A motor maker stamps small rotors from silicon steel strip and needs the lower half of a progressive die that turns the strip into rotor laminations. The laminations must leave the press as stacks that hold together in handling, so that no joining step follows. Stacks and scrap fall through the bolster. The tool runs in a 60 t high-speed press, indoors, with a thin film of stamping oil.

The rotor is 51 mm across with an 11 mm bore. It has 16 equal slots, each 2.8 mm open at the rim, and teeth 2.7 to 3 mm wide. The coil is 0.5 mm thick and 55 mm wide, slit up to 0.2 mm over, with a shear strength of 400 MPa. It is fed from the right.

The upper half will be drawn to suit this one. It uses 40 mm posts in cages of 4 mm balls on the ram and 20 mm posts in cages of 3 mm balls on its stripper. The halves must not go together the wrong way round.

The maker is a toolroom with machining, grinding, erosion, heat treatment, sheet-metal work and welding. It can call on printers, foundries, forges, moulders and catalogue suppliers.

| Item | Target or limit |
|---|---|
| Tools a year | 10 |
| Speed | 300 strokes/min, one lamination each |
| Stack | 60 sheets |
| Press force used | at most 300 kN |
| Size with all projections | at most 750 × 400 × 140 mm high |
| Mass | at most 180 kg |
| Bolster opening on the strip line | 600 × 80 mm |
| Error of position between stations | at most 0.005 mm |
| Run between sharpenings | at least 1 million strokes |
| Sharpenings of 0.1 mm before heights are reset | at least 8 |

## Design

**What five sheets a second asks**

At 300 strokes a minute a cycle lasts 200 ms. The strip has to lift, move one step, settle and be cut in that time. A cut edge costs 0.5 mm × 400 MPa = 200 N per millimetre. The rim is 160 mm long, so blanking takes 32 kN. The 16 slots, at about 36 mm of edge each, take 116 kN. These forces decide the layout.

**Sixteen slots in a 53 mm step**

A 51 mm rotor with 2 mm between neighbours gives a 53 mm pitch, and the 55 mm coil leaves 2 mm at each side. The slot punches run 0.8 mm past the rim so that blanking opens the slots cleanly. That narrows the web between neighbouring rotors to about 1 mm at the slot ends, twice the strip's thickness. Whether that carries the strip at speed stays open until it is tried on cut strip before release; if it tears, the pitch must grow.

Cutting all slots at once would save a station. The die walls between the openings would then be as thin as the teeth, about 2.7 mm, and only 1.9 mm below the cutting land, where each opening widens by 0.4 mm a side. I cut eight slots at a time, every other one, which leaves walls of about 7 mm. Each slot die is 62 × 63 mm, longer than the pitch, so an idle station has to follow it. The 78 mm blanking ring needs an idle station before it for the same reason.

From the right the order is: pilot holes, shaft hole, eight slots, idle, eight slots, idle, separating slits, idle, interlock dimples, idle, blanking. After the first holes, pilots enter the strip midway between stations.

**Cutting edges and what holds them**

Openings cut straight into a hardened steel plate would mean fewer pieces, but a chipped edge would scrap the whole plate, and I doubt steel edges would last a million strokes. I use tungsten carbide dies in a D2 plate. They are eroded from sintered blanks and diamond-ground, so they are simple blocks without threads. Each except the blanking ring pushes into its window from below with 0.01 mm of play, and two heels stop it from lifting. The heels of the slot dies sit off centre in opposite directions, so neither die fits the other's window. The straight land is 3 mm deep.

The die plate is split at x = 19 into two plates, both 25 mm thick. One plate 626 mm long would avoid the joint, but two are easier to keep flat through hardening, and each can be changed alone. The price is that the step across the joint depends on dowels.

Under each die plate lies a hardened O1 backing plate 31 mm thick. It has to bridge the shoe's 57 mm slug holes. With 58 kN spread over the hole, 1.24 × 22.7 × 28.5² / 31² gives 24 MPa. At their inner ends the slug slots leave webs 2.8 mm wide out of every 10 mm, so I reckon on up to 90 MPa there, which hardened steel bears easily: even doubled for notches it is under an eighth of O1's yield point of about 1500 MPa.

The shoe is C45, 626 × 360 × 60 mm. Across the 80 mm bolster opening, 192 kN gives a moment of 192,000 × 80 / 8 = 1.92 million N·mm. On the 384 mm of length left between the centre-line holes that is about 8 MPa.

Eight M8 screws hold each pair of plates. At 25 Nm each pulls about 25 / (0.2 × 0.008) = 16 kN, so together they hold far more than my estimate of 16 kN for stripping.

**Making the stack hold**

Glue dots would need metering and curing at five sheets a second. I press four dimples into each sheet instead, 4 × 1.2 mm and 0.4 mm deep. They sit on teeth about 2.8 mm wide, so 0.8 mm of steel stays on each side. Sprung ejector blades lift the dimples out of their dies. On every sixtieth sheet the separating punches cut the dimple places right out, so that sheet cannot grip the one below.

The dimples lock only if something resists from below. A choke ring under the blanking ring is bored 50.98 mm, 0.02 mm under the blank. If the blank is taken as rigid, the ring's 4.26 mm wall stretches to about 82 MPa. This gives a pressure of 82 × 4.26 / 25.5 = 13.7 MPa over 37 mm of height. With friction of 0.13 that is about 11 kN, or 6 to 15 kN over the 0.008 mm tolerance of both rings' bores. The ring's thicker head grips harder and the slotted blanks give a little, so this is an estimate to be tested; I rate the tool for 15 kN, and a choke that grips harder must be bored wider. The choke is a separate D2 ring because it wears by rubbing. It lifts out from above once the exit rails and blanking ring are off.

**Carrying the strip**

Full-length rails would guide the strip too, but they would leave it lying on a face full of openings where dimples and burrs catch. Twelve grooved lifters hold its edges 2 mm above the face, and nine plain pins support it elsewhere. A guide lifter weighs about 33 g and its spring starts at 8 mm × 1.4 N/mm = 11 N, so it rises 2.5 mm in about 4 ms.

Short O1 rails guide the two ends. The entry channel is 55.3 mm wide, which passes a 55.2 mm coil, and carbide pads take the rubbing there. The exit rails also lap over the blanking ring's rim and hold both rings down.

**Guides, processes and bought parts**

Four 48 mm bushes take the ram posts and eight 26 mm bushes take the stripper posts. All are bonded, since a press fit would close their bores by more than the balls' preload. One main bush is shifted by 10 mm, so the halves mate only one way round.

At ten tools a year nothing justifies moulds or forming tools. Plates and rails are milled, hardened and ground. Lifters, ejectors and the choke ring are turned, hardened and ground. Bushes, springs, screws, plugs and dowels are bought.

**Putting it together**

1. Bond the main bushes into the shoe.
2. Push the dies into the upturned die plates and lay on the backing plates.
3. Turn each pair onto the shoe, drive the dowels and tighten the screws.
4. Drop in the choke ring, then the blanking ring, and bond the inner bushes.
5. From below, fit lifters and ejectors, then springs and plugs.
6. Fit dowels and pads to the rails, screw the rails on and hang the strip support under the entry.

**Against the brief**

- Ten tools a year: met by these processes; cost is not worked out.
- Rotor: met as drawn, 51 mm across with an 11 mm bore, 16 slots 2.8 mm open and teeth 2.7 to 3 mm wide.
- Stamping oil: the film keeps rust off, and the cured adhesives resist it.
- Speed: to be tested. Even with the strip's weight the lifters need under 5 ms of the 200 ms cycle.
- Stacks of 60: to be tested. The choke grips 37 mm, or 74 sheets; the friction and the hold of the dimples are estimates.
- Press force: met. Cutting takes 161 kN, dimples 8, separating 8 and stack friction 15, together 192 kN. Stripping brings it to about 208 kN of the 300 allowed. The cutting force centres about 72 mm toward the entry, which the posts and press must bear: 161 kN × 0.072 m = 11.6 kN·m. The motor maker must still be asked whether the press allows that.
- Size: met, 661 × 360 × 126 mm, over the entry rails and lifter heads, within 750 × 400 × 140 mm.
- Mass: met, about 150 kg of the 180 allowed.
- Bolster opening: met. All scrap and stack passages lie within 273 mm of the centre lengthwise and 29 mm across; the opening reaches 300 and 40 mm.
- Wrong-way assembly: met, by the shifted bush.
- Position between stations: missed. A die can sit 0.005 mm off through play, 0.007 through its window and 0.004 through its own flank, so 0.016 mm from its place; the blanking ring can be 0.017 mm off. Two stations can differ by twice as much, and by more across the joint between the plates. The cutting clearance is 0.02 mm a side. Grinding dies to measured windows helps, but I can't promise 0.005. Before release the dies and the blanking ring must be fitted to their measured seats and the plates to their dowels, all without play, and the plates aligned by measurement before the shoe's dowel seats are bored, until any two stations measure within 0.005 mm. A spare die or plate will then fit only its own tool. The model doesn't have these fits yet: it still has the dies with their 0.01 mm of play.
- A million strokes: to be tested.
- Eight sharpenings: met, with ten. After the full 1 mm the strip clears the rail lips by only 0.1 mm, the ejector blades stand 1 mm proud, and a new strip's end has to be lifted over the plain pins, whose cones then start 1 mm above the face. A 1 mm shim under the die plates and dies then restores the heights.

design.py (build123d, millimetres) builds the pieces and their assembly, and ends with product, the parts list, where each made piece names the folder of its shop programs. Its other words: bodies: what moves as one, the first standing still; joins: how the copies of a body hold; joints: a tree, each at 0 in the pose drawn; stops: copies that meet at the end of a range; springs: their two ends; order: each copy with the way it comes from, and how far; show: about six seconds of the product at work; stands: false if it is held, hung or bolted down; mounted: what a wall, door or bench holds; part_of: the larger machine; yearly: how many are made in a year; spec: the ratings, loads, sizes and flows of such a product; tolerances: datums, sizes and fits that matter, by piece.

FILE: design.py
"""Lower half of a progressive die that cuts and stacks 16-slot rotor laminations. The strip runs toward -x."""
from collections import namedtuple
from math import cos, radians, sin, tan

from build123d import *


UP = (Align.CENTER, Align.CENTER, Align.MIN)
DOWN = (Align.CENTER, Align.CENTER, Align.MAX)
FLIP = (180, 0, 0)


def pairs(xs, y):
    """Places on both sides of the strip."""
    return [(x, side * y) for x in xs for side in (-1, 1)]


# Strip and stations
PITCH, STRIP_W = 53, 55
ENTRY_PLAY, TRACK_PLAY = 0.3, 0.5  # the entry rails pass coil slit 0.2 over size; lifters and exit rails leave room for camber too
ROTOR_D, SHAFT_D, PILOT_D, PILOT_Y = 51, 11, 5, 22.3
CUT_GAP = 0.04  # a piercing die is this much wider than its punch, for 0.5 strip
PILOT_ROOM = PILOT_D + 0.1  # the holes that the pilots enter
BLANK_X = -235
IDLE_X, LOCK_X, SPLIT_X, SLOT2_X, SLOT1_X, SHAFT_X = (BLANK_X + n * PITCH for n in (1, 2, 4, 6, 8, 9))
PIERCE_X = SHAFT_X + PITCH / 2
PILOTS = pairs([PIERCE_X - n * PITCH for n in range(11)], PILOT_Y)
STATION_PILOTS = pairs((-PITCH / 2, PITCH / 2), PILOT_Y)
SLOTS = 16  # half of them at each slot station
SLOT_SIDE = [(11.4, 0.9, 0.9), (23.7, 3.2, 0.7), (24.1, 1.4, 0.5), (26.3, 1.4, 0.5)]  # radius, half width, corner
SLOT = [(r, -w, c) for r, w, c in SLOT_SIDE] + SLOT_SIDE[::-1]
DIMPLE_R, DIMPLE_L, DIMPLE_W = 18, 4, 1.2
DIMPLES = [(DIMPLE_R, 0, 0), (0, DIMPLE_R, 90), (-DIMPLE_R, 0, 0), (0, -DIMPLE_R, 90)]  # x, y, angle
SPLIT_AT, LOCK_AT = ([(centre + x, y) for x, y, _ in DIMPLES] for centre in (SPLIT_X, LOCK_X))
REST_D, RESTS = 7, [(IDLE_X + x, y) for x, y, _ in DIMPLES if x >= 0]  # room for the dimples at the idle station

# Shoe and plates
LENGTH, SHOE_W, SHOE_T, SHOE_CORNER, SHOE_EDGE = 626, 360, 60, 24, 2
EDGE_BREAK = 0.5  # on the lower edges of shoe and plates, the end notch and the mouths that take a finger
PLATE_W, BACK_T, DIE_T = 216, 31, 25
BACK_Z, DIE_Z, FACE_Z = SHOE_T, SHOE_T + BACK_T, SHOE_T + BACK_T + DIE_T
ENTRY, EXIT = 1, -1
SEAM_X, SEAM_GAP, SEAM_CORNER = 19, 0.6, 1.5
DIE_CORNER, BACK_CORNER, DIE_EDGE, BACK_EDGE = 8, 4, 1.2, 1
NOTCH_W, NOTCH_DEPTH, NOTCH_R = 65, 12, 1  # where the skeleton leaves
LEDGE_X, LEDGE_MID_X, LEDGE_Y, LEDGE_M = 283, 30, 152, 8
LEDGE_HOLES = pairs((-LEDGE_X, LEDGE_X), LEDGE_Y) + [(-LEDGE_MID_X, -LEDGE_Y), (LEDGE_MID_X, LEDGE_Y)]
EYE_X, EYE_Z, EYE_M = 254, 32, 16  # threads for lifting bolts in the long sides
EYE_THREAD, EYE_DRILL, SHOE_THREAD, SHOE_DRILL = 28, 35, 20, 25  # depths
TAP_DRILL = {4: 3.3, 8: 6.8, 16: 14}
SCREW_M, SCREW_CLEAR, SCREW_SINK_D, SCREW_SINK = 8, 9, 15, 12
SCREW_SINK_R = 0.762  # the bull mill's corner, against quench cracks
SCREW_L = 55
SCREWS = pairs((-293, -197, -101, -1.5, 39.5, 124, 212, 293), 64)
DOWEL_D, DOWELS = 10, [(-218, 64), (-84, -64), (104, 64), (231, -64)]
DOWEL_L, DOWEL_SEAT, KNOCK_OUT_D = 70, 24, 7  # each dowel is driven to the floor of its seat
DOWEL_OVER, GRIP, SLIP = 0.01, -0.01, 0.012  # off the nominal: an m6 dowel, its seat in the soft shoe, hardened holes that push over it

# Guides
MAIN_OD, MAIN_BORE, MAIN_H, MAIN_RELIEF_R = 62, 48, 53, 34.5  # die post 40 in a cage of 4 mm balls
MAIN_X, MAIN_Y, MAIN_SHIFT = 187, 122.5, 10  # one post is shifted, so the halves mate only one way round
MAINS = pairs([MAIN_X], MAIN_Y) + [(-MAIN_X - MAIN_SHIFT, -MAIN_Y), (-MAIN_X, MAIN_Y)]
MAIN_SEAT_D, MAIN_SHANK = 58, 47
BOND = 0.02  # play for retaining compound: a press fit would close the bores by more than the balls' preload
PRELOAD = 0.01  # the bushes come honed this much under their post and balls
INNER_OD, INNER_BORE = 32, 26  # die post 20 in a cage of 3 mm balls
INNERS = pairs((-251.5, -56.5, 74.5, 260), 74)
MAIN_MOUTH, INNER_MOUTH, RIM_EDGE = 2, 0.8, 0.5
LEAD, LEAD_L = 0.5, 2  # lead-in
NECK_W, NECK_DEPTH = 1.5, 0.25  # run-out at shoulders and heels

# Carbide dies
WIRE_R = 0.2  # corner that the wire leaves
DIE_R = 0.8  # corners of the dies and their windows
PILOT_DIE, SHAFT_DIE, SLOT_DIE, LOCK_DIE, SPLIT_DIE = (12, 12), (20, 20), (62, 63), (12, 9), (10, 7)
SLOT_DIE_CORNER, SPLIT_DIE_R = 5, 3
DIE_PLAY, RING_PLAY = 0.01, 0.004  # dies and rings push into the die plate by hand
DIE_BAND, WINDOW_BAND = 0.004, 0.007  # plus or minus, on the place of each ground flank
RING_BAND = 0.008  # on the diameter of the blanking ring's rim, its seat and both rings' bores
HEEL_W, HEEL_H, HEEL_ROOM, HEEL_PLAY = 1.5, 5, 0.5, 0.01  # two heels, in a recess under the plate, hold each die down
SLOT_HEEL_X = {SLOT1_X: 6, SLOT2_X: -6}  # off centre, so that a slot die seats only in its own window
LAND, RELIEF = 3, 0.4  # straight cutting land, and the step behind it
RING_OD, KEY_D, RING_REST_D, RING_REST_DEPTH = 78, 8, 6, 2
KEY_AT, RING_REST_X = (BLANK_X - RING_OD / 2, 0), PITCH - DIMPLE_R
KEY_L = 55  # ends just over the shoe, so that it can't sink out of the blanking ring
RING_T, RING_TAPER = 15, 0.05  # under its land the ring's bore opens by this a side
CHOKE_BORE, CHOKE_MOUTH, CHOKE_MOUTH_L = ROTOR_D - 0.02, 0.1, 3
CHOKE_HEAD, CHOKE_SHANK, CHOKE_OD, CHOKE_ROOM, CHOKE_PILOT_D = DIE_T - RING_T, 30, 59.5, 60, 5.5
PILOT_DROP, PIERCE_DROP, SHAFT_DROP, POST_ROOM = (6, 7), (7, 8), (13, 15), (28, 30)  # passages in backing plate and shoe
SLOT_DROP, SLOT_DROP_R, SLOTS_DROP_D, STACK_DROP_D = (17, 8, 3.5), 19, 57, 54

# Lifters: z = 0 is the top of the collar, which stops under the die plate (an ejector's under its die)
# Rails and lifters allow 1 mm of sharpening. Then a 1 mm shim sheet goes under each die plate and its dies; the collars stop on it, so all heights return.
LIFT, DIMPLE_DEPTH, SPARE = 2, 0.4, 1.5  # SPARE: travel left under the working stroke
STROKE = LIFT + 0.5  # of the guide lifters, so that the clamped strip lies free in their grooves
TRAVEL, EJECTOR_TRAVEL = STROKE + SPARE, DIMPLE_DEPTH + SPARE
LIFTER_D, LIFTER_PROUD, LIFTER_Y, GROOVE_W, TIP_EDGE = 10, 10, 31, 1.5, 0.6
GROOVE_D = 2 * LIFTER_Y - STRIP_W - TRACK_PLAY
GROOVE_LEAD = 0.8  # both flanks are chamfered to catch the strip's end
LIFTERS = pairs((-142, -84, -35, 44.5, 123.5, 151), LIFTER_Y)
EXIT_RAIL_X, EXIT_PIN_X = -232, 41
PIN_D, PIN_EDGE = 6, LIFT  # coned down to the die face, so that a new strip rides up
PINS = pairs((235.5, 297), PILOT_Y) + [(PIERCE_X, 0)] + pairs((EXIT_RAIL_X - EXIT_PIN_X, EXIT_RAIL_X + EXIT_PIN_X), 26)
SLIDE_PLAY, COLLAR_T, STEM_D, STEM_EDGE, STEM_ROOM = 0.03, 5, 5, 0.2, 5.3
BLADE_D = DIMPLE_L - WIRE_R  # the blade's corners clear the round corners of its slit
BLADE_L, FUNNEL_Z, FUNNEL_H, FUNNEL_END = 9, 17, 4, (3.6, 0.8)  # a funnel under the slit turns the blade into it
DRIVER_W, DRIVER_DEPTH = 0.8, 1.5  # screwdriver slot in the ejector's tail, in line with its blade
LIFTER_COLLAR, LIFTER_TAIL, PIN_COLLAR, PIN_TAIL, TAIL_R, COLLAR_ROOM = 12, 7.5, 8.5, 4.8, 0.5, 1
Plug = namedtuple("Plug", "m pitch length collar key socket")
LIFTER_PLUG, PIN_PLUG = Plug(14, 1.5, 12, 19, 6, 7), Plug(10, 1, 8, 14, 5, 5)  # DIN 908
PLUG_Z, PLUG_HEAD, PLUG_ROOM = BACK_Z - 1, 3, 1  # the plugs tighten on their collars in the shoe and stay clear of the plates
SPRING_FREE, SPRING_L = 35, DIE_Z - COLLAR_T - PLUG_Z
LIFTER_SPRING, PIN_SPRING, EJECTOR_SPRING = (11, 1, 1.4), (8, 0.8, 1), (8.5, 1.3, 8)  # outside, wire, N/mm

# Strip rails
RAIL_T, RAIL_IN, RAIL_OUT, RAIL_CORNER, RAIL_EDGE = 5, 25.5, 50.5, 2, 0.4
CHANNEL_H = 3.6  # rebate under the lip
RAMP_L, RAMP_H = 6, 0.9  # the exit rails' lips rise toward their ends
ENTRY_FROM, ENTRY_TO, FLARE_L, FLARE_W = 226, 348, 8, 3.5
ENTRY_HOLE_Y, ENTRY_SCREW_X, ENTRY_DOWEL_X, SUPPORT_SCREW_X = 38, (240, 297), (254.5, 283), 330
PUNCH_NOTCH_W, PUNCH_NOTCH_Y = 14, 31
PAD_W, PAD_X, PAD_Y = 5, (288, 325), 29.5  # carbide pads on which the strip's edges run in
PADS = pairs(PAD_X, PAD_Y)
PAD_BOND = 0.08  # play for the epoxy that holds them
EXIT_RAIL_L, EXIT_HOLE_Y, EXIT_SCREW_X, EXIT_DOWEL_X = 129, 40, (-53, 53), (-29, 29)
EXIT_FLARE = 3  # the inner corners lead the strip into the channel
BLANK_NOTCH_W, BLANK_NOTCH_Y, PIN_NOTCH_W, PIN_NOTCH_Y = 61, 33, 6.4, 29.5
RAIL_SCREW_M, RAIL_CLEAR, RAIL_SINK_D, RAIL_HEAD_D, RAIL_DOWEL_D = 4, 4.5, 9.6, 8.96, 5
RAIL_SCREW_L, RAIL_THREAD, RAIL_DRILL, RAIL_DOWEL_L = 12, 10, 14, 28  # the dowels are too long to drop out of the rails
RAIL_SCREWS = pairs(ENTRY_SCREW_X, ENTRY_HOLE_Y) + pairs([EXIT_RAIL_X + x for x in EXIT_SCREW_X], EXIT_HOLE_Y)
RAIL_DOWELS = pairs(ENTRY_DOWEL_X, ENTRY_HOLE_Y) + pairs([EXIT_RAIL_X + x for x in EXIT_DOWEL_X], EXIT_HOLE_Y)
DOWEL_SLOT_L, DOWEL_SLOT_R = 6, 2  # of a rail's dowels one stands in a round hole, the other in a slot along the strip
IN_HOLES, IN_SLOTS = (pairs([a], ENTRY_HOLE_Y) + pairs([EXIT_RAIL_X + b], EXIT_HOLE_Y) for a, b in zip(ENTRY_DOWEL_X, EXIT_DOWEL_X))
SUPPORT_FROM, SUPPORT_T, SUPPORT_M = LENGTH / 2 + 0.2, 5.5, 4
SUPPORT_CLEAR, SUPPORT_SCREW_L = 4.5, 10


# Outlines are lists of corners (x, y, radius), anticlockwise
def box(length, width, r):
    return [(x * length / 2, y * width / 2, r) for x, y in ((-1, -1), (1, -1), (1, 1), (-1, 1))]


def placed(corners, x, y, angle=0):
    c, s = cos(radians(angle)), sin(radians(angle))
    return [(x + u * c - v * s, y + u * s + v * c, r) for u, v, r in corners]


def outline(corners):
    with BuildSketch(mode=Mode.PRIVATE) as sketch:
        Polygon(*[corner[:2] for corner in corners], align=None)
        for x, y, r in corners:
            fillet(sketch.vertices().sort_by_distance((x, y, 0))[0], r)
    return sketch.sketch


def flanks(corners):
    """The four flats that locate a die, as (middle, outward way, length)."""
    sides = [(Vector(a[:2]), Vector(b[:2]), a[2]) for a, b in zip(corners, corners[1:] + corners)]
    flats = [((a + b) / 2, (b - a).normalized().cross(Vector(0, 0, 1)), (b - a).length - 2 * r) for a, b, r in sides]
    return [(middle, way, length) for middle, way, length in flats if abs(way.X * way.Y) < 0.1]


def slot_die_outline(station):
    """The first die has one corner cut off and the second two, which tell them apart and show the way round."""
    x, y, c = SLOT_DIE[0] / 2, SLOT_DIE[1] / 2, SLOT_DIE_CORNER
    right = [(x, -y)] if station == SLOT1_X else [(x - c, -y), (x, c - y)]
    return [(u, v, DIE_R) for u, v in [(-x, c - y), (c - x, -y), *right, (x, y), (-x, y)]]


def slot_angles(station):
    step = 360 / SLOTS
    return [(2 * n + (0.5 if station == SLOT1_X else -0.5)) * step for n in range(SLOTS // 2)]


def heels(length, width, x=0):
    """The outline over both heels of a die, which are a third of its length."""
    return placed(box(length // 3, width + 2 * HEEL_W, WIRE_R), x, 0)


def heel_necks(edge):
    """The run-outs over a die's heels, seen along x."""
    flank = max(y for _, y, _ in edge)
    return [placed(box(2 * (HEEL_W + NECK_DEPTH), NECK_W, WIRE_R), side * (flank + HEEL_W), HEEL_H + NECK_W / 2) for side in (-1, 1)]


def slot_shape(station):
    return slot_die_outline(station), heels(*SLOT_DIE, SLOT_HEEL_X[station])


SLIT = box(DIMPLE_L, DIMPLE_W, WIRE_R)
PILOT_SHAPE, SHAFT_SHAPE, LOCK_SHAPE = ((box(*size, DIE_R), heels(*size)) for size in (PILOT_DIE, SHAFT_DIE, LOCK_DIE))
SPLIT_SHAPE = box(*SPLIT_DIE, SPLIT_DIE_R), heels(*SPLIT_DIE)
DIES = {  # (edge, heels), place
    ENTRY: [(PILOT_SHAPE, at) for at in PILOTS[:2]] + [(SHAFT_SHAPE, (SHAFT_X, 0))] + [(slot_shape(x), (x, 0)) for x in (SLOT1_X, SLOT2_X)],
    EXIT: [(shape, (centre + x, y, a)) for shape, centre in ((SPLIT_SHAPE, SPLIT_X), (LOCK_SHAPE, LOCK_X)) for x, y, a in DIMPLES],
}
WINDOWS, HEELS = ({end: [placed(shape[n], *at) for shape, at in DIES[end]] for end in DIES} for n in (0, 1))
DRIVER_SLOT = placed(box(DRIVER_W, 2 * DRIVER_DEPTH, WIRE_R), 0, EJECTOR_TRAVEL - COLLAR_T - SPRING_L)
SLOT_DROPS = [placed(placed(box(*SLOT_DROP), SLOT_DROP_R, 0), x, 0, a) for x in (SLOT1_X, SLOT2_X) for a in slot_angles(x)]
END_NOTCH = placed(box(2 * NOTCH_DEPTH, NOTCH_W, NOTCH_R), -LENGTH / 2, 0)
DOWEL_SLOT = box(DOWEL_SLOT_L, RAIL_DOWEL_D + SLIP, DOWEL_SLOT_R)
PLATE_PILOTS = [(x, y) for x, y in PILOTS if IDLE_X < x < SEAM_X]


def lip_notch(x, width, to_y):
    return placed(box(width, 2 * (to_y - RAIL_IN), WIRE_R), x, RAIL_IN)


def entry_notch(side):
    return placed(lip_notch(0, PUNCH_NOTCH_W, PUNCH_NOTCH_Y), PIERCE_X, 0, 90 - 90 * side)


def pad_windows(side):
    return [placed(PAD_EDGE, x, side * PAD_Y) for x in PAD_X]


def lip_ramp(end):
    """The lead-in under one end of an exit rail's lip, as (z, x). It runs on past the lip both ways."""
    inner, outer = (end * (EXIT_RAIL_L / 2 + n * RAMP_L) for n in (-2, 1))
    return [(z, x, WIRE_R) for z, x in ((0, inner), (CHANNEL_H - RAMP_H, inner), (CHANNEL_H + 2 * RAMP_H, outer), (0, outer))][::end]


PAD_EDGE = box(PAD_W, PAD_W, WIRE_R)
ENTRY_CHANNEL, EXIT_CHANNEL = (box(STRIP_W + play, 2 * CHANNEL_H, WIRE_R) for play in (ENTRY_PLAY, TRACK_PLAY))
PAD_REBATE, RAMP_Y = placed(ENTRY_CHANNEL, -PAD_Y, 0), (STRIP_W + TRACK_PLAY) / 2
EXIT_NOTCHES = [lip_notch(0, BLANK_NOTCH_W, BLANK_NOTCH_Y)] + [lip_notch(x, PIN_NOTCH_W, PIN_NOTCH_Y) for x in (-EXIT_PIN_X, EXIT_PIN_X)]


def on(end, places):
    """The places that lie on the entry or the exit plate."""
    return [at for at in places if (at[0] - SEAM_X) * end > 0]


def dowel_slots(end):
    return [placed(DOWEL_SLOT, *at) for at in on(end, IN_SLOTS)]


def plate_outline(end, corner):
    seam, far = SEAM_X + end * SEAM_GAP / 2, end * LENGTH / 2
    with BuildSketch(mode=Mode.PRIVATE) as sketch:
        with Locations(((seam + far) / 2, 0)):
            Rectangle(abs(far - seam), PLATE_W)
        for x, size in ((far, corner), (seam, SEAM_CORNER)):
            chamfer(sketch.vertices().filter_by_position(Axis.X, x - 0.1, x + 0.1), size)
        with Locations(on(end, MAINS)):
            Circle(MAIN_RELIEF_R, mode=Mode.SUBTRACT)
    return sketch.sketch


def entry_rail_outline(side):
    c = RAIL_CORNER
    corners = [(ENTRY_FROM, RAIL_IN + c), (ENTRY_FROM + c, RAIL_IN), (ENTRY_TO - FLARE_L, RAIL_IN), (ENTRY_TO, RAIL_IN + FLARE_W),
               (ENTRY_TO, RAIL_OUT), (ENTRY_FROM + c, RAIL_OUT), (ENTRY_FROM, RAIL_OUT - c)]
    with BuildSketch(mode=Mode.PRIVATE) as sketch:
        Polygon(*[(x, side * y) for x, y in corners[::side]], align=None)
    return sketch.sketch


def exit_rail_outline():
    with BuildSketch(mode=Mode.PRIVATE) as sketch:
        with Locations((0, (RAIL_IN + RAIL_OUT) / 2)):
            Rectangle(EXIT_RAIL_L, RAIL_OUT - RAIL_IN)
        chamfer(sketch.vertices().group_by(Axis.Y)[-1], RAIL_CORNER)
        chamfer(sketch.vertices().group_by(Axis.Y)[0], EXIT_FLARE)
    return sketch.sketch


def tapped(m, thread, drill):
    """The room of a blind tapped hole, from z = 0 down."""
    r = TAP_DRILL[m] / 2
    with BuildPart(mode=Mode.PRIVATE) as room:
        with BuildSketch(Plane.XZ):
            Polygon((0, 0), (0, -drill - r * tan(radians(20))), (r, -drill), (r, -thread), (m / 2, -thread), (m / 2, 0), align=None)
        revolve()
    return room.part


def groove(root, z, width):
    """The room of a ring groove, from z up."""
    with BuildPart(mode=Mode.PRIVATE) as room:
        with BuildSketch(Plane.XY.offset(z)):
            Circle(root)
            Circle(root / 2, mode=Mode.SUBTRACT)
        extrude(amount=width)
    return room.part


def mouth(d):
    """The room of the edge break on a hole, from z = 0 down."""
    return Cone(d / 2, d / 2 + EDGE_BREAK, EDGE_BREAK, align=DOWN, mode=Mode.PRIVATE)


def notch_break(corners, z, size):
    """The room of the edge break round a notch, from z up; a negative size runs down."""
    with BuildPart(mode=Mode.PRIVATE) as room:
        with BuildSketch(Plane.XY.offset(z)):
            add(outline(corners))
            offset(amount=abs(size))
        extrude(amount=size, taper=45)
    return room.part


def passages(layer):
    """Round holes for slugs, pilots and posts, as (diameter, places): layer 0 is the backing plates, 1 the shoe."""
    return [(PILOT_DROP[layer], PILOTS[2:] + SPLIT_AT), (PIERCE_DROP[layer], PILOTS[:2]),
            (SHAFT_DROP[layer], [(SHAFT_X, 0)]), (POST_ROOM[layer], INNERS)]


PLUGS = [(LIFTER_PLUG, LIFTERS), (PIN_PLUG, PINS + LOCK_AT)]
SHOE_HOLES = passages(1) + [(SLOTS_DROP_D, [(SLOT1_X, 0), (SLOT2_X, 0)]), (STACK_DROP_D, [(BLANK_X, 0)])]
SOLE_MOUTHS = [(d, places) for d, places in SHOE_HOLES if d > PIERCE_DROP[1]] + [(MAIN_SEAT_D, MAINS)]
BACK_HOLES = passages(0) + [(LIFTER_COLLAR + COLLAR_ROOM, LIFTERS), (PIN_COLLAR + COLLAR_ROOM, PINS + LOCK_AT)]
BACK_ROOMS = [(CHOKE_ROOM, [(BLANK_X, 0)])]
BACK_FITS = [(DOWEL_D + SLIP, DOWELS), (KEY_D, [KEY_AT])]
DIE_HOLES = [(REST_D, RESTS)]
DIE_DATUMS = [(DOWEL_D + SLIP, DOWELS), (RING_OD, [(BLANK_X, 0)])]
DIE_FITS = [(INNER_OD, INNERS), (LIFTER_D, LIFTERS), (PIN_D, PINS), (PILOT_ROOM, PLATE_PILOTS),
            (KEY_D + SLIP, [KEY_AT]), (RAIL_DOWEL_D + SLIP, IN_HOLES)]


def make_shoe():
    with BuildPart() as shoe:
        Box(LENGTH, SHOE_W, SHOE_T, align=UP)
        chamfer(shoe.edges().filter_by(Axis.Z), SHOE_CORNER)
        chamfer(shoe.edges().group_by(Axis.Z)[-1], SHOE_EDGE)
        chamfer(shoe.edges().group_by(Axis.Z)[0], EDGE_BREAK)
        with BuildSketch():
            for d, places in SHOE_HOLES + [(MAIN_SEAT_D, MAINS), (KNOCK_OUT_D, DOWELS)] + [(plug.m, places) for plug, places in PLUGS]:
                with Locations(places):
                    Circle(d / 2)
        extrude(amount=SHOE_T, mode=Mode.SUBTRACT)
        for plug, places in PLUGS:
            with Locations(places):
                Cylinder((plug.collar + PLUG_ROOM) / 2, PLUG_Z - plug.length, align=UP, mode=Mode.SUBTRACT)
        for d, places in SOLE_MOUTHS + [(plug.collar + PLUG_ROOM, places) for plug, places in PLUGS]:
            add(at(places, 0, mouth(d), FLIP), mode=Mode.SUBTRACT)
        with Locations([(x, y, SHOE_T) for x, y in DOWELS]):
            Cylinder((DOWEL_D + GRIP) / 2, DOWEL_SEAT, align=DOWN, mode=Mode.SUBTRACT)
        for m, places in ((SCREW_M, SCREWS), (LEDGE_M, LEDGE_HOLES)):
            hole = tapped(m, SHOE_THREAD, SHOE_DRILL)
            with Locations([(x, y, SHOE_T) for x, y in places]):
                add(hole, mode=Mode.SUBTRACT)
        hole = tapped(EYE_M, EYE_THREAD, EYE_DRILL) + mouth(EYE_M)
        with Locations([Plane((x, y, EYE_Z), z_dir=(0, y, 0)) for x, y in pairs((-EYE_X, EYE_X), SHOE_W / 2)]):
            add(hole, mode=Mode.SUBTRACT)
    return shoe.part


def make_backing_plate(end):
    with BuildPart() as plate:
        extrude(plate_outline(end, BACK_CORNER), BACK_T)
        chamfer(plate.edges().group_by(Axis.Z)[-1], BACK_EDGE)
        chamfer(plate.edges().group_by(Axis.Z)[0], EDGE_BREAK)
        with BuildSketch():
            add([outline(corners) for corners in (SLOT_DROPS if end == ENTRY else [END_NOTCH])])
            for d, places in BACK_HOLES + BACK_ROOMS + BACK_FITS + [(SCREW_CLEAR, SCREWS)]:
                if on(end, places):
                    with Locations(on(end, places)):
                        Circle(d / 2)
        extrude(amount=BACK_T, mode=Mode.SUBTRACT)
        if end == EXIT:
            add([notch_break(END_NOTCH, 0, EDGE_BREAK), notch_break(END_NOTCH, BACK_T, -EDGE_BREAK)], mode=Mode.SUBTRACT)
    return plate.part


def make_die_plate(end):
    hole = tapped(RAIL_SCREW_M, RAIL_THREAD, RAIL_DRILL)
    with BuildPart() as plate:
        extrude(plate_outline(end, DIE_CORNER), DIE_T)
        chamfer(plate.edges().group_by(Axis.Z)[-1], DIE_EDGE)
        chamfer(plate.edges().group_by(Axis.Z)[0], EDGE_BREAK)
        with BuildSketch():
            add([outline(corners) for corners in WINDOWS[end] + dowel_slots(end) + ([END_NOTCH] if end == EXIT else [])])
            for d, places in DIE_HOLES + DIE_DATUMS + DIE_FITS:
                if on(end, places):
                    with Locations(on(end, places)):
                        Circle(d / 2)
        extrude(amount=DIE_T, mode=Mode.SUBTRACT)
        with BuildSketch():
            add([outline(corners) for corners in HEELS[end]])
            offset(amount=HEEL_ROOM)
        extrude(amount=HEEL_H + HEEL_PLAY, mode=Mode.SUBTRACT)
        with Locations((0, 0, DIE_T)):
            with Locations(on(end, SCREWS)):
                CounterBoreHole(SCREW_CLEAR / 2, SCREW_SINK_D / 2, SCREW_SINK)
            with Locations(on(end, RAIL_SCREWS)):
                add(hole, mode=Mode.SUBTRACT)
        add(at(on(end, SCREWS), DIE_T, mouth(SCREW_SINK_D)), mode=Mode.SUBTRACT)
        if end == EXIT:
            add([notch_break(END_NOTCH, 0, EDGE_BREAK), notch_break(END_NOTCH, DIE_T, -EDGE_BREAK)], mode=Mode.SUBTRACT)
        floors = plate.faces().filter_by(Plane.XY).filter_by_position(Axis.Z, DIE_T - SCREW_SINK - 0.1, DIE_T - SCREW_SINK + 0.1)
        fillet([floor.outer_wire().edge() for floor in floors], SCREW_SINK_R)
    return plate.part


def headed(shank_d, shank_l, head_d, head_h):
    """A shank under a head, with the shoulder at z = 0."""
    with BuildPart(mode=Mode.PRIVATE) as body:
        with Locations((0, 0, -shank_l)):
            Cone(shank_d / 2 - LEAD, shank_d / 2, LEAD_L, align=UP)
        extrude(body.faces().sort_by(Axis.Z)[-1], shank_l - LEAD_L)
        Cylinder(head_d / 2, head_h, align=UP)
        chamfer(body.edges().filter_by(GeomType.CIRCLE).sort_by(SortBy.RADIUS)[-2:], RIM_EDGE)
        add(groove(shank_d - 2 * NECK_DEPTH, -NECK_W, NECK_W), mode=Mode.SUBTRACT)
    return body.part


def make_main_bush():
    with BuildPart() as bush:
        add(headed(MAIN_SEAT_D - BOND, MAIN_SHANK, MAIN_OD, MAIN_H))
        with Locations((0, 0, MAIN_H)):
            CounterSinkHole((MAIN_BORE - PRELOAD) / 2, MAIN_BORE / 2 + MAIN_MOUTH, counter_sink_angle=90)
    return bush.part


def make_inner_bush():
    r = (INNER_OD - BOND) / 2
    with BuildPart() as bush:
        Cone(r - LEAD, r, LEAD_L, align=UP)
        extrude(bush.faces().sort_by(Axis.Z)[-1], DIE_T - LEAD_L)
        chamfer(bush.edges().sort_by(Axis.Z)[-1], RIM_EDGE)
        with Locations((0, 0, DIE_T)):
            CounterSinkHole((INNER_BORE - PRELOAD) / 2, INNER_BORE / 2 + INNER_MOUTH, counter_sink_angle=90)
    return bush.part


def die_blank(edge, heel):
    """A carbide block that pushes into its window from below, up to its heels."""
    with BuildPart(mode=Mode.PRIVATE) as blank:
        with BuildSketch():
            add(outline(edge))
            offset(amount=-DIE_PLAY / 2)
        extrude(amount=DIE_T)
        extrude(outline(heel), HEEL_H)
        for corners in heel_necks(edge):
            extrude(Plane.YZ * outline(corners), PITCH, both=True, mode=Mode.SUBTRACT)
    return blank.part


def make_piercing_die(shape, punch_d):
    r = (punch_d + CUT_GAP) / 2
    with BuildPart() as die:
        add(die_blank(*shape))
        Hole(r)
        Cylinder(r + RELIEF, DIE_T - LAND, align=UP, mode=Mode.SUBTRACT)
    return die.part


def make_slot_die(station):
    slots = [outline(placed(SLOT, 0, 0, a)) for a in slot_angles(station)]
    with BuildPart() as die:
        add(die_blank(*slot_shape(station)))
        with BuildSketch():
            add(slots)
            with Locations(STATION_PILOTS):
                Circle(PILOT_ROOM / 2)
        extrude(amount=DIE_T, mode=Mode.SUBTRACT)
        with BuildSketch():
            add(slots)
            offset(amount=RELIEF)
        extrude(amount=DIE_T - LAND, mode=Mode.SUBTRACT)
    return die.part


def make_separating_die():
    with BuildPart() as die:
        add(die_blank(*SPLIT_SHAPE))
        extrude(outline(SLIT), DIE_T, mode=Mode.SUBTRACT)
        with BuildSketch():
            add(outline(SLIT))
            offset(amount=RELIEF)
        extrude(amount=DIE_T - LAND, mode=Mode.SUBTRACT)
    return die.part


def make_interlock_die():
    with BuildPart() as die:
        add(die_blank(*LOCK_SHAPE))
        Cylinder(STEM_ROOM / 2, FUNNEL_Z, align=UP, mode=Mode.SUBTRACT)
        with BuildSketch(Plane.XY.offset(FUNNEL_Z)):
            Circle(STEM_ROOM / 2)
        with BuildSketch(Plane.XY.offset(FUNNEL_Z + FUNNEL_H)):
            Ellipse(FUNNEL_END[0] / 2, FUNNEL_END[1] / 2)
        loft(mode=Mode.SUBTRACT)
        extrude(outline(SLIT), DIE_T, mode=Mode.SUBTRACT)
    return die.part


def make_blanking_ring():
    """It stands on the choke ring, in the same bore of the die plate. The exit rails lap over its rim and hold both down."""
    with BuildPart() as ring:
        Cylinder((RING_OD - RING_PLAY) / 2, RING_T, align=UP)
        Hole(ROTOR_D / 2)
        Cone(ROTOR_D / 2 + RING_TAPER, ROTOR_D / 2, RING_T - LAND, align=UP, mode=Mode.SUBTRACT)
        with Locations(STATION_PILOTS):
            Hole(PILOT_ROOM / 2)
        with Locations((-RING_OD / 2, 0)):
            Hole((KEY_D + SLIP) / 2)
        with Locations((RING_REST_X, 0, RING_T)):
            Hole(RING_REST_D / 2, RING_REST_DEPTH)
    return ring.part


def make_choke_ring():  # grips the blanks, so that each is pressed into the one before; a wear part that lifts out after the blanking ring
    with BuildPart() as choke:
        add(headed(CHOKE_OD, CHOKE_SHANK, RING_OD - RING_PLAY, CHOKE_HEAD))
        Hole(CHOKE_BORE / 2)
        with Locations((0, 0, CHOKE_HEAD)):
            Cone(CHOKE_BORE / 2, CHOKE_BORE / 2 + CHOKE_MOUTH, CHOKE_MOUTH_L, align=DOWN, mode=Mode.SUBTRACT)
        with Locations(STATION_PILOTS):
            Hole(CHOKE_PILOT_D / 2)
        with Locations((-RING_OD / 2, 0)):
            Hole((KEY_D + SLIP) / 2)
    return choke.part


def plunger(d, height, edge, collar, tail, travel):
    """A pin with a collar. Its tail guides the spring, and meets the plug before the spring is solid."""
    with BuildPart(mode=Mode.PRIVATE) as pin:
        Cylinder(d / 2, height, align=UP)
        Cylinder(collar / 2, COLLAR_T, align=DOWN)
        Cylinder(tail / 2, COLLAR_T + SPRING_L - travel, align=DOWN)
        chamfer(pin.edges().sort_by(Axis.Z)[-1], edge)
        chamfer(pin.edges().sort_by(Axis.Z)[0], TIP_EDGE)
        fillet(pin.edges().filter_by_position(Axis.Z, -COLLAR_T - 0.1, -COLLAR_T + 0.1).sort_by(SortBy.LENGTH)[0], TAIL_R)
        add(groove(d - 2 * NECK_DEPTH, 0, NECK_W), mode=Mode.SUBTRACT)
    return pin.part


def make_guide_lifter():
    with BuildPart() as lifter:
        add(plunger(LIFTER_D - SLIDE_PLAY, DIE_T + LIFTER_PROUD, TIP_EDGE, LIFTER_COLLAR, LIFTER_TAIL, TRAVEL))
        add(groove(GROOVE_D, DIE_T + LIFT, GROOVE_W), mode=Mode.SUBTRACT)  # carries the strip's edge
        flanks = lifter.edges().filter_by(GeomType.CIRCLE).filter_by_position(Axis.Z, DIE_T, DIE_T + LIFT + GROOVE_W + 0.1)
        chamfer(flanks.sort_by(SortBy.RADIUS)[-2:], GROOVE_LEAD)
    return lifter.part


def make_lifter_pin():
    return plunger(PIN_D - SLIDE_PLAY, DIE_T + LIFT, PIN_EDGE, PIN_COLLAR, PIN_TAIL, TRAVEL)


def make_ejector():
    """Its blade lifts the dimple out of the interlock die."""
    with BuildPart() as ejector:
        add(plunger(STEM_D, DIE_T - BLADE_L, STEM_EDGE, PIN_COLLAR, PIN_TAIL, EJECTOR_TRAVEL))
        with BuildSketch(Plane.XY.offset(DIE_T)):
            Circle(BLADE_D / 2)
            Rectangle(DIMPLE_L, DIMPLE_W - SLIDE_PLAY, mode=Mode.INTERSECT)
        extrude(amount=-BLADE_L)
        extrude(Plane.YZ * outline(DRIVER_SLOT), PIN_TAIL, both=True, mode=Mode.SUBTRACT)
    return ejector.part


def make_spring(outside, wire):
    with BuildPart() as spring:
        Cylinder(outside / 2, SPRING_L, align=UP)
        Hole(outside / 2 - wire)
    return spring.part


def rail(sketch, channel, notches, hole_y, screw_xs, dowel_xs, windows=()):
    with BuildPart(mode=Mode.PRIVATE) as bar:
        extrude(sketch, RAIL_T)
        chamfer(bar.edges().filter_by(Plane.XY), RAIL_EDGE)
        extrude(Plane.YZ * outline(channel), LENGTH, both=True, mode=Mode.SUBTRACT)
        for corners in [*notches, *windows]:
            extrude(outline(corners), RAIL_T, mode=Mode.SUBTRACT)
        add([notch_break(corners, RAIL_T, -RAIL_EDGE) for corners in notches], mode=Mode.SUBTRACT)
        with Locations([(x, hole_y, RAIL_T) for x in screw_xs]):
            CounterSinkHole(RAIL_CLEAR / 2, RAIL_SINK_D / 2, counter_sink_angle=90)
        with Locations([(x, hole_y) for x in dowel_xs]):
            Hole(RAIL_DOWEL_D / 2)
    return bar.part


def make_entry_rail(side):
    with BuildPart() as entry:
        add(rail(entry_rail_outline(side), ENTRY_CHANNEL, [entry_notch(side)], side * ENTRY_HOLE_Y, ENTRY_SCREW_X, ENTRY_DOWEL_X, pad_windows(side)))
        with Locations((SUPPORT_SCREW_X, side * ENTRY_HOLE_Y)):
            Hole(SUPPORT_M / 2)
    return entry.part


def make_wear_pad():
    with BuildPart() as pad:
        with BuildSketch():
            add(outline(PAD_EDGE))
            offset(amount=-PAD_BOND / 2)
        extrude(amount=RAIL_T)
        extrude(Plane.YZ * outline(PAD_REBATE), PAD_W, both=True, mode=Mode.SUBTRACT)
    return pad.part


def make_exit_rail():
    with BuildPart() as bar:
        add(rail(exit_rail_outline(), EXIT_CHANNEL, EXIT_NOTCHES, EXIT_HOLE_Y, EXIT_SCREW_X, EXIT_DOWEL_X))
        for end in (ENTRY, EXIT):
            extrude(Plane.ZX * outline(lip_ramp(end)), RAMP_Y, mode=Mode.SUBTRACT)
    return bar.part


def make_strip_support():
    with BuildPart() as support:
        with Locations(((SUPPORT_FROM + ENTRY_TO) / 2, 0)):
            Box(ENTRY_TO - SUPPORT_FROM, 2 * RAIL_OUT, SUPPORT_T, align=UP)
        chamfer(support.edges().filter_by(Plane.XY), RAIL_EDGE)
        with Locations(pairs([SUPPORT_SCREW_X], ENTRY_HOLE_Y)):
            Hole(SUPPORT_CLEAR / 2)
    return support.part


def make_cap_screw(m, length, head, key):  # ISO 4762
    with BuildPart() as screw:
        Cylinder(head / 2, m, align=UP)
        Cylinder(m / 2, length, align=DOWN)
        chamfer([screw.edges().sort_by(Axis.Z)[n] for n in (0, -1)], 0.6)
        with BuildSketch(Plane.XY.offset(m)):
            RegularPolygon(key / 2, 6, major_radius=False)
        extrude(amount=-0.55 * m, mode=Mode.SUBTRACT)
    return screw.part


def make_rail_screw(key=2.5):  # ISO 10642
    with BuildPart() as screw:
        Cone(RAIL_SCREW_M / 2, RAIL_HEAD_D / 2, (RAIL_HEAD_D - RAIL_SCREW_M) / 2, align=DOWN)
        Cylinder(RAIL_SCREW_M / 2, RAIL_SCREW_L, align=DOWN)
        with BuildSketch():
            RegularPolygon(key / 2, 6, major_radius=False)
        extrude(amount=-0.45 * RAIL_SCREW_M, mode=Mode.SUBTRACT)
    return screw.part


def make_plug(size):  # DIN 908
    with BuildPart() as plug:
        Cylinder(size.m / 2, size.length, align=DOWN)
        chamfer(plug.edges().sort_by(Axis.Z)[0], 0.7 * size.pitch)
        add(groove(size.m - 1.6 * size.pitch, -1.5 * size.pitch, 1.5 * size.pitch), mode=Mode.SUBTRACT)
        Cylinder(size.collar / 2, PLUG_HEAD, align=UP)
        chamfer(plug.edges().sort_by(Axis.Z)[-1], 0.5)
        with BuildSketch(Plane.XY.offset(PLUG_HEAD)):
            RegularPolygon(size.key / 2, 6, major_radius=False)
        extrude(amount=-size.socket, mode=Mode.SUBTRACT)
    return plug.part


def make_dowel(d, length):  # ISO 8734
    r, lead = (d + DOWEL_OVER) / 2, d / 5
    with BuildPart() as dowel:
        Cone(r - lead * tan(radians(15)), r, lead, align=UP)
        extrude(dowel.faces().sort_by(Axis.Z)[-1], length - lead)
        fillet(dowel.edges().sort_by(Axis.Z)[-1], 0.08 * d)
    return dowel.part


def at(places, z, piece, turn=(0, 0, 0)):
    return [Location((x, y, z), turn) * piece for x, y in places]

if __name__ == "__main__":
    separating_die, interlock_die, ejector, exit_rail = make_separating_die(), make_interlock_die(), make_ejector(), make_exit_rail()
    wear_pad = make_wear_pad()
    assembly = Compound(children=[
        Location((0, 0, 0)) * make_shoe(),  # Shoe-1
        *at(MAINS, SHOE_T, make_main_bush()),  # Main guide bush
        Location((0, 0, BACK_Z)) * make_backing_plate(ENTRY),  # Entry backing plate-1
        Location((0, 0, BACK_Z)) * make_backing_plate(EXIT),  # Exit backing plate-1
        Location((0, 0, DIE_Z)) * make_die_plate(ENTRY),  # Entry die plate-1
        Location((0, 0, DIE_Z)) * make_die_plate(EXIT),  # Exit die plate-1
        *at(INNERS, DIE_Z, make_inner_bush()),  # Inner guide bush
        *at(PILOTS[:2], DIE_Z, make_piercing_die(PILOT_SHAPE, PILOT_D)),  # Pilot die
        Location((SHAFT_X, 0, DIE_Z)) * make_piercing_die(SHAFT_SHAPE, SHAFT_D),  # Shaft hole die-1
        Location((SLOT1_X, 0, DIE_Z)) * make_slot_die(SLOT1_X),  # First slot die-1
        Location((SLOT2_X, 0, DIE_Z)) * make_slot_die(SLOT2_X),  # Second slot die-1
        *[Location((SPLIT_X + x, y, DIE_Z), a) * separating_die for x, y, a in DIMPLES],  # Separating die
        *[Location((LOCK_X + x, y, DIE_Z), a) * interlock_die for x, y, a in DIMPLES],  # Interlock die
        Location((BLANK_X, 0, FACE_Z - RING_T)) * make_blanking_ring(),  # Blanking ring-1
        Location((BLANK_X, 0, DIE_Z)) * make_choke_ring(),  # Choke ring-1
        Location((*KEY_AT, FACE_Z - KEY_L)) * make_dowel(KEY_D, KEY_L),  # Ring dowel-1
        *at(LIFTERS, DIE_Z, make_guide_lifter()),  # Guide lifter
        *at(PINS, DIE_Z, make_lifter_pin()),  # Lifter pin
        *[Location((LOCK_X + x, y, DIE_Z), a) * ejector for x, y, a in DIMPLES],  # Ejector
        *at(LIFTERS, PLUG_Z, make_spring(*LIFTER_SPRING[:2])),  # Lifter spring
        *at(PINS, PLUG_Z, make_spring(*PIN_SPRING[:2])),  # Pin spring
        *at(LOCK_AT, PLUG_Z, make_spring(*EJECTOR_SPRING[:2])),  # Ejector spring
        *at(LIFTERS, PLUG_Z - LIFTER_PLUG.length, make_plug(LIFTER_PLUG), FLIP),  # Lifter screw plug
        *at(PINS + LOCK_AT, PLUG_Z - PIN_PLUG.length, make_plug(PIN_PLUG), FLIP),  # Pin screw plug
        *at(DOWELS, SHOE_T - DOWEL_SEAT, make_dowel(DOWEL_D, DOWEL_L)),  # Plate dowel
        *at(SCREWS, FACE_Z - SCREW_SINK, make_cap_screw(SCREW_M, SCREW_L, head=13, key=6)),  # Plate screw
        Location((0, 0, FACE_Z)) * make_entry_rail(-1),  # Front entry rail-1
        Location((0, 0, FACE_Z)) * make_entry_rail(1),  # Rear entry rail-1
        *[Location((x, y, FACE_Z), 0 if y > 0 else 180) * wear_pad for x, y in PADS],  # Wear pad
        *[Location((EXIT_RAIL_X, 0, FACE_Z), a) * exit_rail for a in (180, 0)],  # Exit rail
        *at(RAIL_DOWELS, FACE_Z + RAIL_T - RAIL_DOWEL_L, make_dowel(RAIL_DOWEL_D, RAIL_DOWEL_L)),  # Rail dowel
        *at(RAIL_SCREWS, FACE_Z + RAIL_T - (RAIL_SINK_D - RAIL_HEAD_D) / 2, make_rail_screw()),  # Rail screw
        Location((0, 0, FACE_Z - SUPPORT_T)) * make_strip_support(),  # Strip support-1
        *at(pairs([SUPPORT_SCREW_X], ENTRY_HOLE_Y), FACE_Z - SUPPORT_T, make_cap_screw(SUPPORT_M, SUPPORT_SCREW_L, head=7, key=3), FLIP),  # Support screw
    ])


def copies(name, places, end=None):
    """The names of a piece's copies, or of those on one plate."""
    return [f"{name}-{n}" for n, place in enumerate(places, 1) if end is None or on(end, [place])]


def made(name, material, finish="ground steel"):
    return {name: {"folder": name.lower().replace(" ", "_"), "material": material, "finish": finish}}


def bought_screw(name):
    return {"bought": name, "finish": "blackened steel"}


def bought_dowel(d, length, grams):
    return {"bought": f"hardened dowel pin {d} m6 x {length}, steel, ISO 8734", "material": "hardened steel, 60 HRC", "finish": "ground steel", "grams": grams}


def bought_bush(size, post, grams):
    return {"bought": f"ball-cage guide bush {size}, honed to match die post {post} and its cage", "material": "hardened steel, 60 HRC", "finish": "ground steel", "grams": grams}


def bought_spring(outside, wire, rate, grams):
    return {"bought": f"compression spring, outside {outside}, wire {wire}, {SPRING_FREE} long, {rate} N/mm, ends ground", "material": "spring steel",
            "finish": "blackened steel", "grams": grams}


def bought_plug(size, grams):
    thread = {"male": True, "d": size.m, "pitch": size.pitch, "from": [0, 0, -1.5 * size.pitch], "to": [0, 0, -size.length]}
    return {"bought": f"screw plug DIN908 M{size.m}x{size.pitch}, steel, hexagon socket {size.key}", "material": "mild steel S235", "finish": "zinc steel",
            "grams": grams, "threads": [thread]}


def bore_limit(d, z, x=0):
    return {"at": [x, d / 2, z], "size": [0, RING_BAND]}


def window_limits(end):
    """The windows and the rings' seat are placed from the plate's underside and its two dowel holes."""
    seat = [{**bore_limit(RING_OD, DIE_T / 2, BLANK_X), "position": 2 * WINDOW_BAND}] if end == EXIT else []
    return {"datums": [[SEAM_X + end * PITCH, PLATE_W / 2 - DIE_CORNER, 0], *[[x, y, DIE_T / 2] for x, y in on(end, DOWELS)]],
            "features": [{"at": [p.X, p.Y, DIE_T / 2], "place": WINDOW_BAND} for window in WINDOWS[end] for p, *_ in flanks(window)] + seat}


def die_limits(edge, heel):
    """A die's flanks, and what is left of them on both sides of its heels."""
    middles = [middle - way * DIE_PLAY / 2 for middle, way, _ in flanks(edge)]
    feet = pairs((min(heel)[0] - WIRE_R, max(heel)[0] + WIRE_R), middles[0].Y)
    points = [[p.X, p.Y, DIE_T / 2] for p in middles] + [[x, y, HEEL_H / 2] for x, y in feet]
    return {"features": [{"at": point, "place": DIE_BAND} for point in points]}


def from_above(names, travel=70):
    return {"put": names, "from": [0, 0, 1], "travel": travel}


def from_below(names, travel=130):
    return {"put": names, "from": [0, 0, -1], "travel": travel}


D2, O1, CARBIDE = "tool steel D2", "tool steel O1", "tungsten carbide"
DIE_PLATE = {ENTRY: "Entry die plate-1", EXIT: "Exit die plate-1"}
BUSHES = {end: copies("Inner guide bush", INNERS, end) for end in (ENTRY, EXIT)}
INSERTS = {
    ENTRY: ["Pilot die-1", "Pilot die-2", "Shaft hole die-1", "First slot die-1", "Second slot die-1"],
    EXIT: copies("Separating die", DIMPLES) + copies("Interlock die", DIMPLES),
}
ENTRY_RAILS, EXIT_RAILS = ["Front entry rail-1", "Rear entry rail-1"], ["Exit rail-1", "Exit rail-2"]
IN_RAILS = [  # these lift off with their rails for sharpening
    *[[copy, bar, "press"] for copy, bar in zip(copies("Rail dowel", RAIL_DOWELS), 2 * ENTRY_RAILS + 2 * EXIT_RAILS)],
    *[[copy, bar, "glue"] for copy, bar in zip(copies("Wear pad", PADS), 2 * ENTRY_RAILS)],
]
SPRUNG = [  # copy, its spring, its plug, place, working stroke, travel
    *[(f"Guide lifter-{n}", f"Lifter spring-{n}", f"Lifter screw plug-{n}", xy, STROKE, TRAVEL) for n, xy in enumerate(LIFTERS, 1)],
    *[(f"Lifter pin-{n}", f"Pin spring-{n}", f"Pin screw plug-{n}", xy, LIFT, TRAVEL) for n, xy in enumerate(PINS, 1)],
    *[(f"Ejector-{n}", f"Ejector spring-{n}", f"Pin screw plug-{len(PINS) + n}", xy, DIMPLE_DEPTH, EJECTOR_TRAVEL) for n, xy in enumerate(LOCK_AT, 1)],
]
BODY = {copy: copy.lower().replace("-", " ") for copy, *_ in SPRUNG}
PRESS_STROKE = [{"move": {BODY[copy]: -stroke for copy, *_, stroke, _ in SPRUNG}, "seconds": 1}, {"move": dict.fromkeys(BODY.values(), 0), "seconds": 1}]

product = {
    "name": "Rotor lamination progressive die, lower half",
    "yearly": 10,
    "part_of": "progressive die in a 60 t high-speed press",
    "pieces": {
        **made("Shoe", "steel C45"),
        **made("Entry backing plate", O1), **made("Exit backing plate", O1),
        **made("Entry die plate", D2), **made("Exit die plate", D2),
        **made("Pilot die", CARBIDE, CARBIDE), **made("Shaft hole die", CARBIDE, CARBIDE),
        **made("First slot die", CARBIDE, CARBIDE), **made("Second slot die", CARBIDE, CARBIDE),
        **made("Separating die", CARBIDE, CARBIDE), **made("Interlock die", CARBIDE, CARBIDE),
        **made("Blanking ring", CARBIDE, CARBIDE), **made("Choke ring", D2),
        **made("Guide lifter", O1), **made("Lifter pin", O1), **made("Ejector", O1),
        **made("Front entry rail", O1), **made("Rear entry rail", O1), **made("Exit rail", O1), **made("Wear pad", CARBIDE, CARBIDE),
        **made("Strip support", "mild steel S235", "steel"),
        "Main guide bush": bought_bush(f"{MAIN_BORE} x {MAIN_OD} x {MAIN_SHANK + MAIN_H}", 40, 800),
        "Inner guide bush": bought_bush(f"{INNER_BORE} x {INNER_OD} x {DIE_T}", 20, 53),
        "Lifter spring": bought_spring(*LIFTER_SPRING, 1.8),
        "Pin spring": bought_spring(*PIN_SPRING, 1.2),
        "Ejector spring": bought_spring(*EJECTOR_SPRING, 2.8),
        "Plate screw": bought_screw(f"ISO4762 M{SCREW_M}x{SCREW_L}"),
        "Rail screw": bought_screw(f"ISO10642 M{RAIL_SCREW_M}x{RAIL_SCREW_L}"),
        "Support screw": bought_screw(f"ISO4762 M{SUPPORT_M}x{SUPPORT_SCREW_L}"),
        "Lifter screw plug": bought_plug(LIFTER_PLUG, 18.3),
        "Pin screw plug": bought_plug(PIN_PLUG, 7.3),
        "Plate dowel": bought_dowel(DOWEL_D, DOWEL_L, 43),
        "Rail dowel": bought_dowel(RAIL_DOWEL_D, RAIL_DOWEL_L, 4.3),
        "Ring dowel": bought_dowel(KEY_D, KEY_L, 22),
    },
    "bodies": {"die": ["Shoe-1"], **{body: [copy] for copy, body in BODY.items()}},
    "joins": [
        *[[copy, "Shoe-1", "glue"] for copy in copies("Main guide bush", MAINS)],  # anaerobic retaining compound
        *[[copy, DIE_PLATE[end], "glue"] for end in (ENTRY, EXIT) for copy in BUSHES[end]],
        *[[copy, "Shoe-1", "press"] for copy in copies("Plate dowel", DOWELS)],
        *IN_RAILS,
        ["Ring dowel-1", "Exit backing plate-1", "press"],
    ],
    "joints": [{"name": BODY[copy], "type": "slide", "on": "die", "moves": BODY[copy], "at": [*xy, DIE_Z], "axis": [0, 0, 1], "range": [-travel, 0]}
               for copy, _, _, xy, _, travel in SPRUNG],
    "stops": [
        *[{"joint": BODY[copy], "at": 0, "between": [copy, copy.replace("Ejector", "Interlock die") if xy in LOCK_AT else DIE_PLATE[ENTRY if xy[0] > SEAM_X else EXIT]]}
          for copy, _, _, xy, *_ in SPRUNG],
        *[{"joint": BODY[copy], "at": -travel, "between": [copy, plug]} for copy, _, plug, *_, travel in SPRUNG],
    ],
    "springs": [{"copy": spring, "from": ["die", [*xy, PLUG_Z]], "to": [BODY[copy], [*xy, PLUG_Z + SPRING_L]]} for copy, spring, _, xy, *_ in SPRUNG],
    "order": [
        {"put": ["Shoe-1"]},
        from_above(copies("Main guide bush", MAINS)),
        {"group": "entry plates", "steps": [{"put": [DIE_PLATE[ENTRY]]}, from_below(INSERTS[ENTRY]), from_below(["Entry backing plate-1"])]},
        from_above(["@entry plates"]),
        {"group": "exit plates", "steps": [{"put": [DIE_PLATE[EXIT]]}, from_below(INSERTS[EXIT]), from_below(["Exit backing plate-1"])]},
        from_above(["@exit plates"]),
        from_above(copies("Plate dowel", DOWELS) + ["Ring dowel-1"], 90),
        from_above(copies("Plate screw", SCREWS)),
        from_above(["Choke ring-1"]),
        from_above(["Blanking ring-1"]),
        from_above(BUSHES[ENTRY] + BUSHES[EXIT]),  # like the main bushes, they cure on the upper half's posts
        from_below([copy for copy, *_ in SPRUNG]),
        from_below([spring for _, spring, *_ in SPRUNG]),
        from_below([plug for _, _, plug, *_ in SPRUNG]),
        *[{"group": f"fitted {bar}", "steps": [{"put": [bar]}, from_above([copy for copy, seat, _ in IN_RAILS if seat == bar])]} for bar in ENTRY_RAILS + EXIT_RAILS],
        *[from_above([f"@fitted {bar}"]) for bar in ENTRY_RAILS + EXIT_RAILS],
        from_above(copies("Rail screw", RAIL_SCREWS)),
        {"put": ["Strip support-1"], "from": [1, 0, 0], "travel": 50},
        from_below(["Support screw-1", "Support screw-2"], 20),
    ],
    "show": PRESS_STROKE * 3,
    "mounted": ["Shoe-1"],  # clamped to the bolster by its ledges
    "stands": False,
    "tolerances": {
        "Entry die plate": window_limits(ENTRY), "Exit die plate": window_limits(EXIT),
        "Pilot die": die_limits(*PILOT_SHAPE), "Shaft hole die": die_limits(*SHAFT_SHAPE),
        "First slot die": die_limits(*slot_shape(SLOT1_X)), "Second slot die": die_limits(*slot_shape(SLOT2_X)),
        "Separating die": die_limits(*SPLIT_SHAPE), "Interlock die": die_limits(*LOCK_SHAPE),
        "Blanking ring": {"features": [{"at": [0, (RING_OD - RING_PLAY) / 2, RING_T / 2], "size": [-RING_BAND, 0]}, bore_limit(ROTOR_D, RING_T - LAND / 2)]},
        "Choke ring": {"features": [bore_limit(CHOKE_BORE, 0)]},
    },
    "spec": {
        "size": [LENGTH / 2 + ENTRY_TO, SHOE_W, FACE_Z + LIFTER_PROUD],
        "grams": 150000,
        "mates": [["Shoe-1", f"M{EYE_M}"], ["Main guide bush-1", "die post 40 with ball cage"], ["Inner guide bush-1", "die post 20 with ball cage"]],
        "loads": [{"on": copy, "newtons": newtons, "way": [0, 0, -1]} for copy, newtons in (  # length of the edge x 0.5 mm x 400 MPa
            ("First slot die-1", 58000), ("Second slot die-1", 58000), ("Blanking ring-1", 32000), ("Shaft hole die-1", 7000),
            ("Pilot die-1", 3200), ("Pilot die-2", 3200), ("Separating die-1", 2000), ("Interlock die-1", 2000),  # all four of each bear this
            ("Choke ring-1", 15000))],  # friction of the stack
    },
}
